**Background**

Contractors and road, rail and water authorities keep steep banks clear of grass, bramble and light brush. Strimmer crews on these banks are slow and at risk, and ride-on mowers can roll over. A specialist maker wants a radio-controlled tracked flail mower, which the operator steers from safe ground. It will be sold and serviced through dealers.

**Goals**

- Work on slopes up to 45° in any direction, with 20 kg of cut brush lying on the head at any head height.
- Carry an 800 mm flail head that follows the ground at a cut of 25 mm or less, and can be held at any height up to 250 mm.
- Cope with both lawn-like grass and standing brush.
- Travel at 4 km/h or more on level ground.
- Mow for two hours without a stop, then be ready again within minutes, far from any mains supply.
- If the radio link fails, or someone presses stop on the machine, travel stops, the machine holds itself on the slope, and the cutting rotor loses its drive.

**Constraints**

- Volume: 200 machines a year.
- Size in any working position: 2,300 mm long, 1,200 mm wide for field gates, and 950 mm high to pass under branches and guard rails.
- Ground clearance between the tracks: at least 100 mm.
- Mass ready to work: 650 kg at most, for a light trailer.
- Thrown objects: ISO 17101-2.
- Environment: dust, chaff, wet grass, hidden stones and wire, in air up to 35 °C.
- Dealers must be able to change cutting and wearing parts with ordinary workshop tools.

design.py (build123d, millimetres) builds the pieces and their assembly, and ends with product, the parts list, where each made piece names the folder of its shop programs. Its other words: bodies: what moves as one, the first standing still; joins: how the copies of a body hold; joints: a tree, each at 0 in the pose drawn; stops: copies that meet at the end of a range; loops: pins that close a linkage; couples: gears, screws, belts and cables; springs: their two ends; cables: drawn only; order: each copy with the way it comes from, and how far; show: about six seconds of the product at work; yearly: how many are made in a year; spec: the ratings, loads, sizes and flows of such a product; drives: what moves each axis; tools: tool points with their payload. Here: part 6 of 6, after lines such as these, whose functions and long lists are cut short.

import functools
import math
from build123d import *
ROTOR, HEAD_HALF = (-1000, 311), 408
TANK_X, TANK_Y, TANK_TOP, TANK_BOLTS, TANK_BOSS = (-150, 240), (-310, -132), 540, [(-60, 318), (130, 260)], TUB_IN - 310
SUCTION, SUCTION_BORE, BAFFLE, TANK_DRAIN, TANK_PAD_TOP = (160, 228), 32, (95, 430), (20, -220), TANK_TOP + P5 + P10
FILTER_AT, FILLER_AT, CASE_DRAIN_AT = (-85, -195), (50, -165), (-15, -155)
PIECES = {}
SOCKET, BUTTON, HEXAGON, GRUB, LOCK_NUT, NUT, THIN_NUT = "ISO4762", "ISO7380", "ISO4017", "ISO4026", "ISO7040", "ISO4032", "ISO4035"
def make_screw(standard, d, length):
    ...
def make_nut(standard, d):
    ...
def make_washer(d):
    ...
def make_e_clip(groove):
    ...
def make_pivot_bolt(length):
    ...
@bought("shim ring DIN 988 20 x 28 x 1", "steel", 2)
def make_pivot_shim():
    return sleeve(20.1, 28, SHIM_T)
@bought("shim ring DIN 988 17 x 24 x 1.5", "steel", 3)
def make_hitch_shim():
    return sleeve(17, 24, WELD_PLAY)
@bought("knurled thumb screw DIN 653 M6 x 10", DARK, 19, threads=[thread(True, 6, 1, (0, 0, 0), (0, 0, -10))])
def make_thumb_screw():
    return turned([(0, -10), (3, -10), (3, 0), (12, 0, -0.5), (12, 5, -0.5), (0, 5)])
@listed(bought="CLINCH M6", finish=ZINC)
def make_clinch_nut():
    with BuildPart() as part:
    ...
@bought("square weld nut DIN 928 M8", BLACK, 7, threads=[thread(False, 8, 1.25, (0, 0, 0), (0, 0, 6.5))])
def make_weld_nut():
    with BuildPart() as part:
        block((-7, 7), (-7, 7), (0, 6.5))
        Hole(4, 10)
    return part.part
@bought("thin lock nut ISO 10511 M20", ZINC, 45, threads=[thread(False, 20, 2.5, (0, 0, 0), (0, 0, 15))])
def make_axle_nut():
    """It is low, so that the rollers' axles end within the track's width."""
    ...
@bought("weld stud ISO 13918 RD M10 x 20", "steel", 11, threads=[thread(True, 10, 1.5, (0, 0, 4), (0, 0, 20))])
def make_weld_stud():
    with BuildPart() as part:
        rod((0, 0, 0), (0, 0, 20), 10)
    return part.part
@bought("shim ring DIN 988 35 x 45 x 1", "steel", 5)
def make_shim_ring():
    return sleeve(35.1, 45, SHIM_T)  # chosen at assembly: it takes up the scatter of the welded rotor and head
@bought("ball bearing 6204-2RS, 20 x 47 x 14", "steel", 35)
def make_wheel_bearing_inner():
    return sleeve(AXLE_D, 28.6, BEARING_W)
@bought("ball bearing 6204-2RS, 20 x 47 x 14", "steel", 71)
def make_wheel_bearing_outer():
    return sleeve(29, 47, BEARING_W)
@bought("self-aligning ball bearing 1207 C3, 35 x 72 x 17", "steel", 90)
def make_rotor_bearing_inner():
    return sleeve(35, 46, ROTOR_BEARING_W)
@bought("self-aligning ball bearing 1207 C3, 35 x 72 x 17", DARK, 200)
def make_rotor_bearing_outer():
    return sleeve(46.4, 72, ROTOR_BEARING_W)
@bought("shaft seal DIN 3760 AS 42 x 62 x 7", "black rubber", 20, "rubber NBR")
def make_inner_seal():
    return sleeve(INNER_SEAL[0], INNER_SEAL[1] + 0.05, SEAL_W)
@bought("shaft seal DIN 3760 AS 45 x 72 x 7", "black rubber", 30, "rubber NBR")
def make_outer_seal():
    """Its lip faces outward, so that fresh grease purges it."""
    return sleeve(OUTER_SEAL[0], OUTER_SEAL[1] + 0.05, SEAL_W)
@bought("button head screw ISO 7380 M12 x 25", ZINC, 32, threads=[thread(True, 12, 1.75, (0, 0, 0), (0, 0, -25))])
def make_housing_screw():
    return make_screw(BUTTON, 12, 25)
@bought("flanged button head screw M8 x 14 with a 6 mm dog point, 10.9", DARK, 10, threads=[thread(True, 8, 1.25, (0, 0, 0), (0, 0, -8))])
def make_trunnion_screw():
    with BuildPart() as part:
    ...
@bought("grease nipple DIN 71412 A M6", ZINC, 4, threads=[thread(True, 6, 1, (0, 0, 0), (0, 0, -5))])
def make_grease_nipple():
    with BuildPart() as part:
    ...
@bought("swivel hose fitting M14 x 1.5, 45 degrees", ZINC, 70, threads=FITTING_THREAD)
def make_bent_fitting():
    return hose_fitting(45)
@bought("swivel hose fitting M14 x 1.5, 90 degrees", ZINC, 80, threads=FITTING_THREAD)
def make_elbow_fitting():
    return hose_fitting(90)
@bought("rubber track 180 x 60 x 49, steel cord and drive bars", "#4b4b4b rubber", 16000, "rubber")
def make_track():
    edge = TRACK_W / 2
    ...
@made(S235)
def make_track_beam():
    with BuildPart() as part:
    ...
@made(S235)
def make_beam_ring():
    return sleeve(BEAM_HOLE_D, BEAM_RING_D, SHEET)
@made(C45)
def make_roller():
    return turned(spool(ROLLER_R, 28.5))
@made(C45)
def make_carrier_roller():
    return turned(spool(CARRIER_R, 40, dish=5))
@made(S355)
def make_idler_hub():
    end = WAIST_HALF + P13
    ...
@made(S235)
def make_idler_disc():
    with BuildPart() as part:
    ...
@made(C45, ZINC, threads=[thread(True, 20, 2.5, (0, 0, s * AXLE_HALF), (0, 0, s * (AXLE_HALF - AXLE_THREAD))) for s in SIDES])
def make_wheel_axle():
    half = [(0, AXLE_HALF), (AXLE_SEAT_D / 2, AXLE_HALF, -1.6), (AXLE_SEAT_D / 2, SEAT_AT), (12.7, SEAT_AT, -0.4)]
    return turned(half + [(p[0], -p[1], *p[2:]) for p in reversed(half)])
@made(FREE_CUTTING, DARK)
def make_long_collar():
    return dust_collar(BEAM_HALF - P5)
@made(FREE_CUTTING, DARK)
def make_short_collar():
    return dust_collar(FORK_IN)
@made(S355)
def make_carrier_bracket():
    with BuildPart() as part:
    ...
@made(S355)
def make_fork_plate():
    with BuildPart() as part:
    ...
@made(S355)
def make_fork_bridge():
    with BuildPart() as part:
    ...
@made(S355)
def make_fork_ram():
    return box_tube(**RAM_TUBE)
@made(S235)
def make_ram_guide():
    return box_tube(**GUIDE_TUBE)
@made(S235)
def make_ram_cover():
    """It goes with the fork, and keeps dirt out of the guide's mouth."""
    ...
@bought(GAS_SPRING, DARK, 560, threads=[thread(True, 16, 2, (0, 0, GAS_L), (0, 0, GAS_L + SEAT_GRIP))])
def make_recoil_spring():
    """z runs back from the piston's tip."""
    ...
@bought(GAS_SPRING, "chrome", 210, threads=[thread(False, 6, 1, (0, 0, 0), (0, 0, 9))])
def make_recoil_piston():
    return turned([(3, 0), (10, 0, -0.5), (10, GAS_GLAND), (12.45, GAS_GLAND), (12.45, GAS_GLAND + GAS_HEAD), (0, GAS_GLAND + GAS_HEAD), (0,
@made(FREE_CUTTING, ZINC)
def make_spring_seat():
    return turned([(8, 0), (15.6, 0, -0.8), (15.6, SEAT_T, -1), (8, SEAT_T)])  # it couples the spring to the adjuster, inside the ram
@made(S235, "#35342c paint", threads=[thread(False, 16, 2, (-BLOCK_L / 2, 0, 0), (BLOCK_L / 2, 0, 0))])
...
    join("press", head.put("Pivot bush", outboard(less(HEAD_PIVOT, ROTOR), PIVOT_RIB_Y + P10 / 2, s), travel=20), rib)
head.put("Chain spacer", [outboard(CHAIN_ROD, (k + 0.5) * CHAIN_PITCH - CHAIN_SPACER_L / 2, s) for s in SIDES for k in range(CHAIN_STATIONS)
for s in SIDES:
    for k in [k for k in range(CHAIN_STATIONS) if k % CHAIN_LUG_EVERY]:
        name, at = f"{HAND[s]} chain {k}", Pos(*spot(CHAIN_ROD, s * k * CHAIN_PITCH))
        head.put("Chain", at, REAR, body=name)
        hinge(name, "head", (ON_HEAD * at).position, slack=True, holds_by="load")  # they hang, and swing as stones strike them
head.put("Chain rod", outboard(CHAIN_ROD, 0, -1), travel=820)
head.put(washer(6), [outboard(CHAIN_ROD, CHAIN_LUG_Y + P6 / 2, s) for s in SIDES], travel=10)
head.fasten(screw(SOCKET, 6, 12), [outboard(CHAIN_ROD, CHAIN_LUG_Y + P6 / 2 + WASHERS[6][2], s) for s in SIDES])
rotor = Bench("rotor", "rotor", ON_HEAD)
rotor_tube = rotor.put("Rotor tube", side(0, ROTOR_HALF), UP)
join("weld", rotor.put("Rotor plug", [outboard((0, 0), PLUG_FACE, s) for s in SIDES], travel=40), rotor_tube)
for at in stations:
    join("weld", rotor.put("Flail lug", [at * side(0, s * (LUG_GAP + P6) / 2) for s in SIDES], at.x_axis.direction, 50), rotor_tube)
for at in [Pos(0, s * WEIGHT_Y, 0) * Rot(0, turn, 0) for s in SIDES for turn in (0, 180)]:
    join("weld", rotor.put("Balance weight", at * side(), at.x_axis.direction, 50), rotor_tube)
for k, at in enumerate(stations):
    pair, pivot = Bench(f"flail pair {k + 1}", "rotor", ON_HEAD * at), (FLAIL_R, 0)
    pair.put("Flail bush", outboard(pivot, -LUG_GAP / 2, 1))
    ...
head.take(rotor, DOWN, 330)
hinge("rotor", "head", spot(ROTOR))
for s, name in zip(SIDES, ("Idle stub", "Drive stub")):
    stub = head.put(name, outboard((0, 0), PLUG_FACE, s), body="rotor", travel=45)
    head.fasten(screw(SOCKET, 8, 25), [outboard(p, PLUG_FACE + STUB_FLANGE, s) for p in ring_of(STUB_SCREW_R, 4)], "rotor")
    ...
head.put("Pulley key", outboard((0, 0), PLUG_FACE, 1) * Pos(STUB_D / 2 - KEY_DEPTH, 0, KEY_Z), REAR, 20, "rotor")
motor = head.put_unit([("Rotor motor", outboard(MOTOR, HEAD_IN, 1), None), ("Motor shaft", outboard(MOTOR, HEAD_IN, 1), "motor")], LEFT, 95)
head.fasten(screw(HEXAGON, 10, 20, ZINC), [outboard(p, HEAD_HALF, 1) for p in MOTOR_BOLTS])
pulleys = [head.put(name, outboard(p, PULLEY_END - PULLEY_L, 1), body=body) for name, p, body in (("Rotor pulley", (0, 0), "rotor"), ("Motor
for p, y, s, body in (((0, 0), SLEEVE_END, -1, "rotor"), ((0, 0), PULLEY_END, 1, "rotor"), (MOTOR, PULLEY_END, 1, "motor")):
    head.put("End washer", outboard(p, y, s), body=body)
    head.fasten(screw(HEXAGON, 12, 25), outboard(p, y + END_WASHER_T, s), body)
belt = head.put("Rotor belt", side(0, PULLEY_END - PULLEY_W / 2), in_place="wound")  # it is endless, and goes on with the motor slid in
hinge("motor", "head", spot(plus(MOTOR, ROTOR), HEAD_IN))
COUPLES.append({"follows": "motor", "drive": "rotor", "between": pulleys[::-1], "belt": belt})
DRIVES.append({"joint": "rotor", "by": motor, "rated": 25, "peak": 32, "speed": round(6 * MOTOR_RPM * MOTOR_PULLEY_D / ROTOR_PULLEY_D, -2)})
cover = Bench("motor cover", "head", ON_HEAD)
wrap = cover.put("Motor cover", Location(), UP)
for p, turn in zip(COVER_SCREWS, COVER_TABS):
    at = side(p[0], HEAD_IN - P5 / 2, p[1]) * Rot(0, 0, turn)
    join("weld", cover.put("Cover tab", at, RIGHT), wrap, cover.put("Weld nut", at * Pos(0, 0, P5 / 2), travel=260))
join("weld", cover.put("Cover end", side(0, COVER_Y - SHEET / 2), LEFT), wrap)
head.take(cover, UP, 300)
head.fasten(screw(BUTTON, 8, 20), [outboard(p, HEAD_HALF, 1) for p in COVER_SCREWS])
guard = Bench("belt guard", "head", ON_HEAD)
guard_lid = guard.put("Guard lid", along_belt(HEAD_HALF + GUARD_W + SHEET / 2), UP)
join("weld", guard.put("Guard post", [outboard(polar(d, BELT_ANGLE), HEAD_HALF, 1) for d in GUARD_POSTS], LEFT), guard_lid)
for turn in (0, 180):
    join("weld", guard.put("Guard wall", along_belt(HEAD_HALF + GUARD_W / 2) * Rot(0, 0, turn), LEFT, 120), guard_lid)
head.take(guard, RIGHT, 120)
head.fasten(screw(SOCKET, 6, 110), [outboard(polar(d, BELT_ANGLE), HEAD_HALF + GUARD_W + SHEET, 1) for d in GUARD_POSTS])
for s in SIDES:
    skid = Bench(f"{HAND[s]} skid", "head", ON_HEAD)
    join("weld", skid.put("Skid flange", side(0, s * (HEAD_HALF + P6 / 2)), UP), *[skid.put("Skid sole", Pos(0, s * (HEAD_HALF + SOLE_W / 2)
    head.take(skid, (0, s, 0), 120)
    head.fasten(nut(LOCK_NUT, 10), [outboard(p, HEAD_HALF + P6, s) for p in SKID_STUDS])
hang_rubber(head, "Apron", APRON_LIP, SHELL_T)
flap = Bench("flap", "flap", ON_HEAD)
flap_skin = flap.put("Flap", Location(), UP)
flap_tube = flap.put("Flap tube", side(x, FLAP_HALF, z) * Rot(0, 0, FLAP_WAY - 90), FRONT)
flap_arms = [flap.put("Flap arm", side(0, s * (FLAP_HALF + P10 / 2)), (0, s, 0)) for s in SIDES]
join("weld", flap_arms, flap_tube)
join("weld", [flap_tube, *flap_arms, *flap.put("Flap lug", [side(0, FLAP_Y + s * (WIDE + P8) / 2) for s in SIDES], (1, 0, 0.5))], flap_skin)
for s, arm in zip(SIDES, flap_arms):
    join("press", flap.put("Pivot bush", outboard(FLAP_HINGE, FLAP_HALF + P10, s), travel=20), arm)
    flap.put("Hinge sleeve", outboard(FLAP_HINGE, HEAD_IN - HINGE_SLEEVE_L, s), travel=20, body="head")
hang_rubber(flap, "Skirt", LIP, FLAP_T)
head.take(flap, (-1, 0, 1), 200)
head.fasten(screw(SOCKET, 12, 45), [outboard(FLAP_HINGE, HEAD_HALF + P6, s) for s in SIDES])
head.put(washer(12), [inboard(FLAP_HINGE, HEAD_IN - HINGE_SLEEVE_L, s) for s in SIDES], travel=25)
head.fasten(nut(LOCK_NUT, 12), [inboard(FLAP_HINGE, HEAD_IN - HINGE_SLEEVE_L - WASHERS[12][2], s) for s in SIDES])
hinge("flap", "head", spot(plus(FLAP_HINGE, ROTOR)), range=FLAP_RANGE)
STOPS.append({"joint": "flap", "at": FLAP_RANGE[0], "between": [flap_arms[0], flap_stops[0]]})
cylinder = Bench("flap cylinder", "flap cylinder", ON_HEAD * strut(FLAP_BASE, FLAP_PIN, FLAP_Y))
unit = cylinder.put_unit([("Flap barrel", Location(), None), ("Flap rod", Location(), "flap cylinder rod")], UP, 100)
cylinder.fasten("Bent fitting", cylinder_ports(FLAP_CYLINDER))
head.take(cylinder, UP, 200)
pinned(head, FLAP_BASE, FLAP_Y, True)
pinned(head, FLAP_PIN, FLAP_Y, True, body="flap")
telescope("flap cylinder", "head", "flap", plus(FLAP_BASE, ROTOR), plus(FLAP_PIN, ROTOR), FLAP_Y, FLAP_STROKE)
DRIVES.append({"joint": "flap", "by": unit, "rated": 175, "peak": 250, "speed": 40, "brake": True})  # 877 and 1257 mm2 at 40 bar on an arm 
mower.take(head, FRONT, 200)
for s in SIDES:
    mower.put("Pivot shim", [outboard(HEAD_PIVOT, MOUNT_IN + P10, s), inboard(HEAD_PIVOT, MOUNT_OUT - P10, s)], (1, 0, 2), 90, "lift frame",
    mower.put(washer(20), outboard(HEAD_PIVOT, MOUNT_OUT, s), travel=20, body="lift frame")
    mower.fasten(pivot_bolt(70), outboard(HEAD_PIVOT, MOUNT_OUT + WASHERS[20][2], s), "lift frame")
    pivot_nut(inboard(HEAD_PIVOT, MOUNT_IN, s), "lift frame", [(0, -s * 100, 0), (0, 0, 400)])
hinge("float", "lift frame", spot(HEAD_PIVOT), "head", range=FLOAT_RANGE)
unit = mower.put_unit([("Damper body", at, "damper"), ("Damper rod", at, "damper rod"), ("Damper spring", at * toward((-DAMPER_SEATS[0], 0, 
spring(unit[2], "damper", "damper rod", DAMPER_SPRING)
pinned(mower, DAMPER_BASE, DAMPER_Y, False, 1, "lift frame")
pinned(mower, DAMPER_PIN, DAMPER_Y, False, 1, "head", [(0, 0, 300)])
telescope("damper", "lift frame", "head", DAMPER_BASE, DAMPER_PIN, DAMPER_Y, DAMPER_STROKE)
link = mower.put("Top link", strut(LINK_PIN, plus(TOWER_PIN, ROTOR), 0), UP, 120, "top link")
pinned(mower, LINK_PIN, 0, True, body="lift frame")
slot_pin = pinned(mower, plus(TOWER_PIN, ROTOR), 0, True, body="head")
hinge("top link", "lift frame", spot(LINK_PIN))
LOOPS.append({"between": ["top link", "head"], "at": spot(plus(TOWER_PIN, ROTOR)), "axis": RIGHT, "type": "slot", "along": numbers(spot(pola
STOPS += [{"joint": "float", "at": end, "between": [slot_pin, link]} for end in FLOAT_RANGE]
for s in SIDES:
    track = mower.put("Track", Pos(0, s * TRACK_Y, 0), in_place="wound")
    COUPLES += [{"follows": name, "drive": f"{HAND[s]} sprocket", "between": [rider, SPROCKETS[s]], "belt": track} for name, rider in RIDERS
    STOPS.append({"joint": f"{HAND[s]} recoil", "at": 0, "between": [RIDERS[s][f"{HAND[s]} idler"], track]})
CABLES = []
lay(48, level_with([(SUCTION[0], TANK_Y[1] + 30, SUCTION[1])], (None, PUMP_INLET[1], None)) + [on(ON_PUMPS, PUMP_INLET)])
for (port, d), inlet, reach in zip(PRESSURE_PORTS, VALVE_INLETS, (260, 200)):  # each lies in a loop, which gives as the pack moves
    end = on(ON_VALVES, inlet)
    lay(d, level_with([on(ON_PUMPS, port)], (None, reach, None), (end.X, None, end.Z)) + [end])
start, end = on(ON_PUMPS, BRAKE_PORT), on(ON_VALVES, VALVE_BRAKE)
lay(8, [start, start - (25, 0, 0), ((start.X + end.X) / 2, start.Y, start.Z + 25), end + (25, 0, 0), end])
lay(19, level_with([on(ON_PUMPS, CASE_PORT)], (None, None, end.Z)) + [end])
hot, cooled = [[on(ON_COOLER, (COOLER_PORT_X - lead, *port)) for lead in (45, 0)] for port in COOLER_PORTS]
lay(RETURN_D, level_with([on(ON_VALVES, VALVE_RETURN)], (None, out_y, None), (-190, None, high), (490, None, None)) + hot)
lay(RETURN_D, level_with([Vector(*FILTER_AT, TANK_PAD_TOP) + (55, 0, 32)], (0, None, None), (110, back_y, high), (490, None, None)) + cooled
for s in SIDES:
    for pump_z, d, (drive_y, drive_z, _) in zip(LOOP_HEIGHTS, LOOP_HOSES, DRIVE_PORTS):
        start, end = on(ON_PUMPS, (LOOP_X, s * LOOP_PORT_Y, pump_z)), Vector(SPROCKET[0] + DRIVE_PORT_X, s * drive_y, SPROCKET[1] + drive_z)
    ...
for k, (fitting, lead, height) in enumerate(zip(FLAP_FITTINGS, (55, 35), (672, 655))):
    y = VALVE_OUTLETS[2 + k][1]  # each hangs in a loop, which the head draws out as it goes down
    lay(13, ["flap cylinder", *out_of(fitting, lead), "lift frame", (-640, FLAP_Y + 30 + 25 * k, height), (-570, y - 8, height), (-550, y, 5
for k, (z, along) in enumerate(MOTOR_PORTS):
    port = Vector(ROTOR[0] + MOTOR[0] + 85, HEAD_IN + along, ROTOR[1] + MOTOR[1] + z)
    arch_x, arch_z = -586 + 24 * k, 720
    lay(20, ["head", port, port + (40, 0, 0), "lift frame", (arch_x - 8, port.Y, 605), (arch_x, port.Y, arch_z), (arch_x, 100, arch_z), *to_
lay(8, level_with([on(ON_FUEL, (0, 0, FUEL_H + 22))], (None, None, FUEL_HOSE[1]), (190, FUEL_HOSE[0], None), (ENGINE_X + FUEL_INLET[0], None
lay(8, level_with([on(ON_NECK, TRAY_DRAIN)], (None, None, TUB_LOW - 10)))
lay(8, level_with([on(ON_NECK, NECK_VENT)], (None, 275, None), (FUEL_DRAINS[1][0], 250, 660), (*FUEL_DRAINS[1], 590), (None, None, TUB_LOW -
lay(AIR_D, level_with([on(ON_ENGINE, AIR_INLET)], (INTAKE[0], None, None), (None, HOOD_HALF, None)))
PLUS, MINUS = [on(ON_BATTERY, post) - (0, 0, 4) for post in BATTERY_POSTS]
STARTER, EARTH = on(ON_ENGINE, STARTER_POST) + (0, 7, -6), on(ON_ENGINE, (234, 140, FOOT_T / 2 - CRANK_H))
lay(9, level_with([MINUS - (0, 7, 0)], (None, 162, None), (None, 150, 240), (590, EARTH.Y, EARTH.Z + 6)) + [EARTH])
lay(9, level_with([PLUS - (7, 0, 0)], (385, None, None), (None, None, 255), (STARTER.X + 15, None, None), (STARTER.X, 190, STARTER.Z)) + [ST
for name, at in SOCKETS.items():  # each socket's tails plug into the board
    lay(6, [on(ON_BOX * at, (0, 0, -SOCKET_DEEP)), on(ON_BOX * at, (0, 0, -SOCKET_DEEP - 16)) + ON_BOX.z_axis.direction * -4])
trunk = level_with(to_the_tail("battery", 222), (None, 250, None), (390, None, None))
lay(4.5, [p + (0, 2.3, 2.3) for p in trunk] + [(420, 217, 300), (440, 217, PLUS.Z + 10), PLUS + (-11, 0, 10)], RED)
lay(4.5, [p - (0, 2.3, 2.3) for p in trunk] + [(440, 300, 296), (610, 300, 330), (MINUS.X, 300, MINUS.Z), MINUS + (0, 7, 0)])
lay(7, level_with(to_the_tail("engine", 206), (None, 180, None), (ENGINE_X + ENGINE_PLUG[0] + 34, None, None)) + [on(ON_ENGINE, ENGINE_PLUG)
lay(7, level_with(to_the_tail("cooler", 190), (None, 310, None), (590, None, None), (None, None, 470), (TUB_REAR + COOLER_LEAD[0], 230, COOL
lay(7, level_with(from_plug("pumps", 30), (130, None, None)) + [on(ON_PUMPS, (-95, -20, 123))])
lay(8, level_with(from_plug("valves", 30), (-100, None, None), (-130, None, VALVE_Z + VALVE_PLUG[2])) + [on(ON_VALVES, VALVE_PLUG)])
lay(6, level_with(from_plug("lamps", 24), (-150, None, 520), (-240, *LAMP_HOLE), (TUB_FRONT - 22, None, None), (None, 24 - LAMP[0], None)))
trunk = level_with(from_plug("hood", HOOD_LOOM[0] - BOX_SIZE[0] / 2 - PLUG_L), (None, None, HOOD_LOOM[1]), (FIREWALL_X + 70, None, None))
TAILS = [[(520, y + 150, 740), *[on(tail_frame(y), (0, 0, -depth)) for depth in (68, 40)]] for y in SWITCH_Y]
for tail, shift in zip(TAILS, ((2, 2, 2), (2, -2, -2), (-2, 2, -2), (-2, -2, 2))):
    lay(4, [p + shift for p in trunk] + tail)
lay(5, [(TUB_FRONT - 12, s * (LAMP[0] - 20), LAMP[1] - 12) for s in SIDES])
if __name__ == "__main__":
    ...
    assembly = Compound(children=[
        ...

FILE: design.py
        *[at * make_screw(BUTTON, 6, 16) for at in PLACES["Black button screw M6x16"]],  # Black button screw M6x16
        *[at * make_screw(BUTTON, 8, 12) for at in PLACES["Black button screw M8x12"]],  # Black button screw M8x12
        *[at * make_screw(BUTTON, 8, 20) for at in PLACES["Black button screw M8x20"]],  # Black button screw M8x20
        *[at * make_screw(GRUB, 10, 55) for at in PLACES["Bright set screw M10x55"]],  # Bright set screw M10x55
        *[at * make_nut(NUT, 10) for at in PLACES["Nut M10"]],  # Nut M10
        *[at * make_e_clip(9) for at in PLACES["E clip 9"]],  # E clip 9
        *[at * make_screw(HEXAGON, 12, 35) for at in PLACES["Black hexagon bolt M12x35"]],  # Black hexagon bolt M12x35
        *[at * make_nut(LOCK_NUT, 12) for at in PLACES["Lock nut M12"]],  # Lock nut M12
        *[at * make_screw(HEXAGON, 16, 45) for at in PLACES["Black hexagon bolt M16x45"]],  # Black hexagon bolt M16x45
        *[at * make_nut(LOCK_NUT, 16) for at in PLACES["Lock nut M16"]],  # Lock nut M16
        *[at * make_washer(6) for at in PLACES["Washer M6"]],  # Washer M6
        *[at * make_screw(SOCKET, 6, 12) for at in PLACES["Black socket screw M6x12"]],  # Black socket screw M6x12
        *[at * make_screw(HEXAGON, 10, 40) for at in PLACES["Bright hexagon bolt M10x40"]],  # Bright hexagon bolt M10x40
        *[at * make_screw(SOCKET, 8, 25) for at in PLACES["Black socket screw M8x25"]],  # Black socket screw M8x25
        *[at * make_screw(HEXAGON, 10, 20) for at in PLACES["Bright hexagon bolt M10x20"]],  # Bright hexagon bolt M10x20
        *[at * make_screw(HEXAGON, 12, 25) for at in PLACES["Black hexagon bolt M12x25"]],  # Black hexagon bolt M12x25
        *[at * make_screw(SOCKET, 6, 110) for at in PLACES["Black socket screw M6x110"]],  # Black socket screw M6x110
        *[at * make_screw(SOCKET, 12, 45) for at in PLACES["Black socket screw M12x45"]],  # Black socket screw M12x45
        *[at * make_washer(12) for at in PLACES["Washer M12"]],  # Washer M12
        *[at * make_e_clip(12) for at in PLACES["E clip 12"]],  # E clip 12
        *[at * make_pivot_bolt(70) for at in PLACES["Pivot bolt M20x70"]],  # Pivot bolt M20x70
    ])

product = {
    "name": "Radio-controlled tracked slope mower with an 800 mm flail head",
    "yearly": 200,
    "pieces": PIECES,
    "bodies": BODIES,
    "joins": JOINS,
    "joints": JOINTS,
    "loops": LOOPS,
    "stops": STOPS,
    "couples": COUPLES,
    "springs": SPRINGS,
    "drives": DRIVES,
    "tools": [{"on": "Shell-1", "at": spot(ROTOR), "payload_kg": 20}],  # brush that rests on the head
    # Rails: BAT, 12 V from the 20 Ah battery and the engine's 20 A charging coil, after 30 A on the post; RUN, after a 3 A fuse and the key switch; 5 V 0.1 A, regulated from RUN;
    # SAFE, 23 A at most, after the 30 A relay K1. Its coil lies in series with the key, the stop button, the receiver's own stop contact, and a watchdog switch that needs pulses from the controller.
    # Any of them drops SAFE: the pumps centre, the brakes set, the rotor is braked, and relay K2 falls back and earths the magnetos. The controller reads SAFE and the rotor and brake outputs back.
    # Each branch hangs on SAFE through its own fuse, and each load has a low-side switch and a diode. Each loom has a plug of its own size on the box.
    #   starter, 120 A: two battery cables of 16 mm2        battery: J1, 2 poles, 4 mm2
    #   valve block, seven coils of 1.5 A, four at a time (rotor; lift up, down and float; flap open and shut; brake release): 2 x 7.5 A, J2, 9 poles, 0.75 mm2
    #   track pumps, four proportional coils of 1.2 A: 7.5 A, J3, 5 poles, 0.75 mm2
    #   engine (run solenoid, starter relay, throttle and choke, 1 A each; kill lead; oil pressure switch to an input): 5 A, J4, 7 poles, 0.75 mm2
    #   cooler (two fans of 4 A; oil thermistor): 7.5 A each, J5, 6 poles, 1 mm2        lamps, 1.5 A: 3 A, J6, 3 poles, 0.75 mm2
    #   hood (key switch; stop button; beacon, 0.5 A, on RUN; receiver on 5 V, with its serial line and stop contact): J7, 12 poles, 0.5 mm2
    "cables": CABLES,
    "order": mower.steps,
    "show": [{"move": {"lift": -15.5, "float": 1, "flap": -1, "crank": 432, "rotor": 432}, "seconds": 1.2},
             {"move": {"lift": -15.5, "float": 1, "flap": -66, "crank": 1296, "rotor": 1296}, "seconds": 1},
             {"move": {"lift": -17.5, "float": 6, "flap": -66, "crank": 3024, "rotor": 3024, "left sprocket": -360, "right sprocket": -360}, "seconds": 2, "steady": True},
             {"move": {"lift": 11, "float": 1, "flap": -1, "crank": 3888, "rotor": 3888, "left sprocket": -450, "right sprocket": -270}, "seconds": 1.4},
             {"move": {"lift": 0, "float": 1, "flap": -1, "crank": 4320, "rotor": 4320}, "seconds": 0.6}],
    "spec": {"grams": 550000,
             "size": [2040, 1050, 820], "volts": 12,
             "flows": [{"of": "hydraulic oil", "bar": 0, "in": [FILLER_AT[0] - 10, FILLER_AT[1], TANK_TOP - 25], "out": [SUCTION[0], TANK_Y[1] + 20, SUCTION[1]], "bore": 30}]},
}
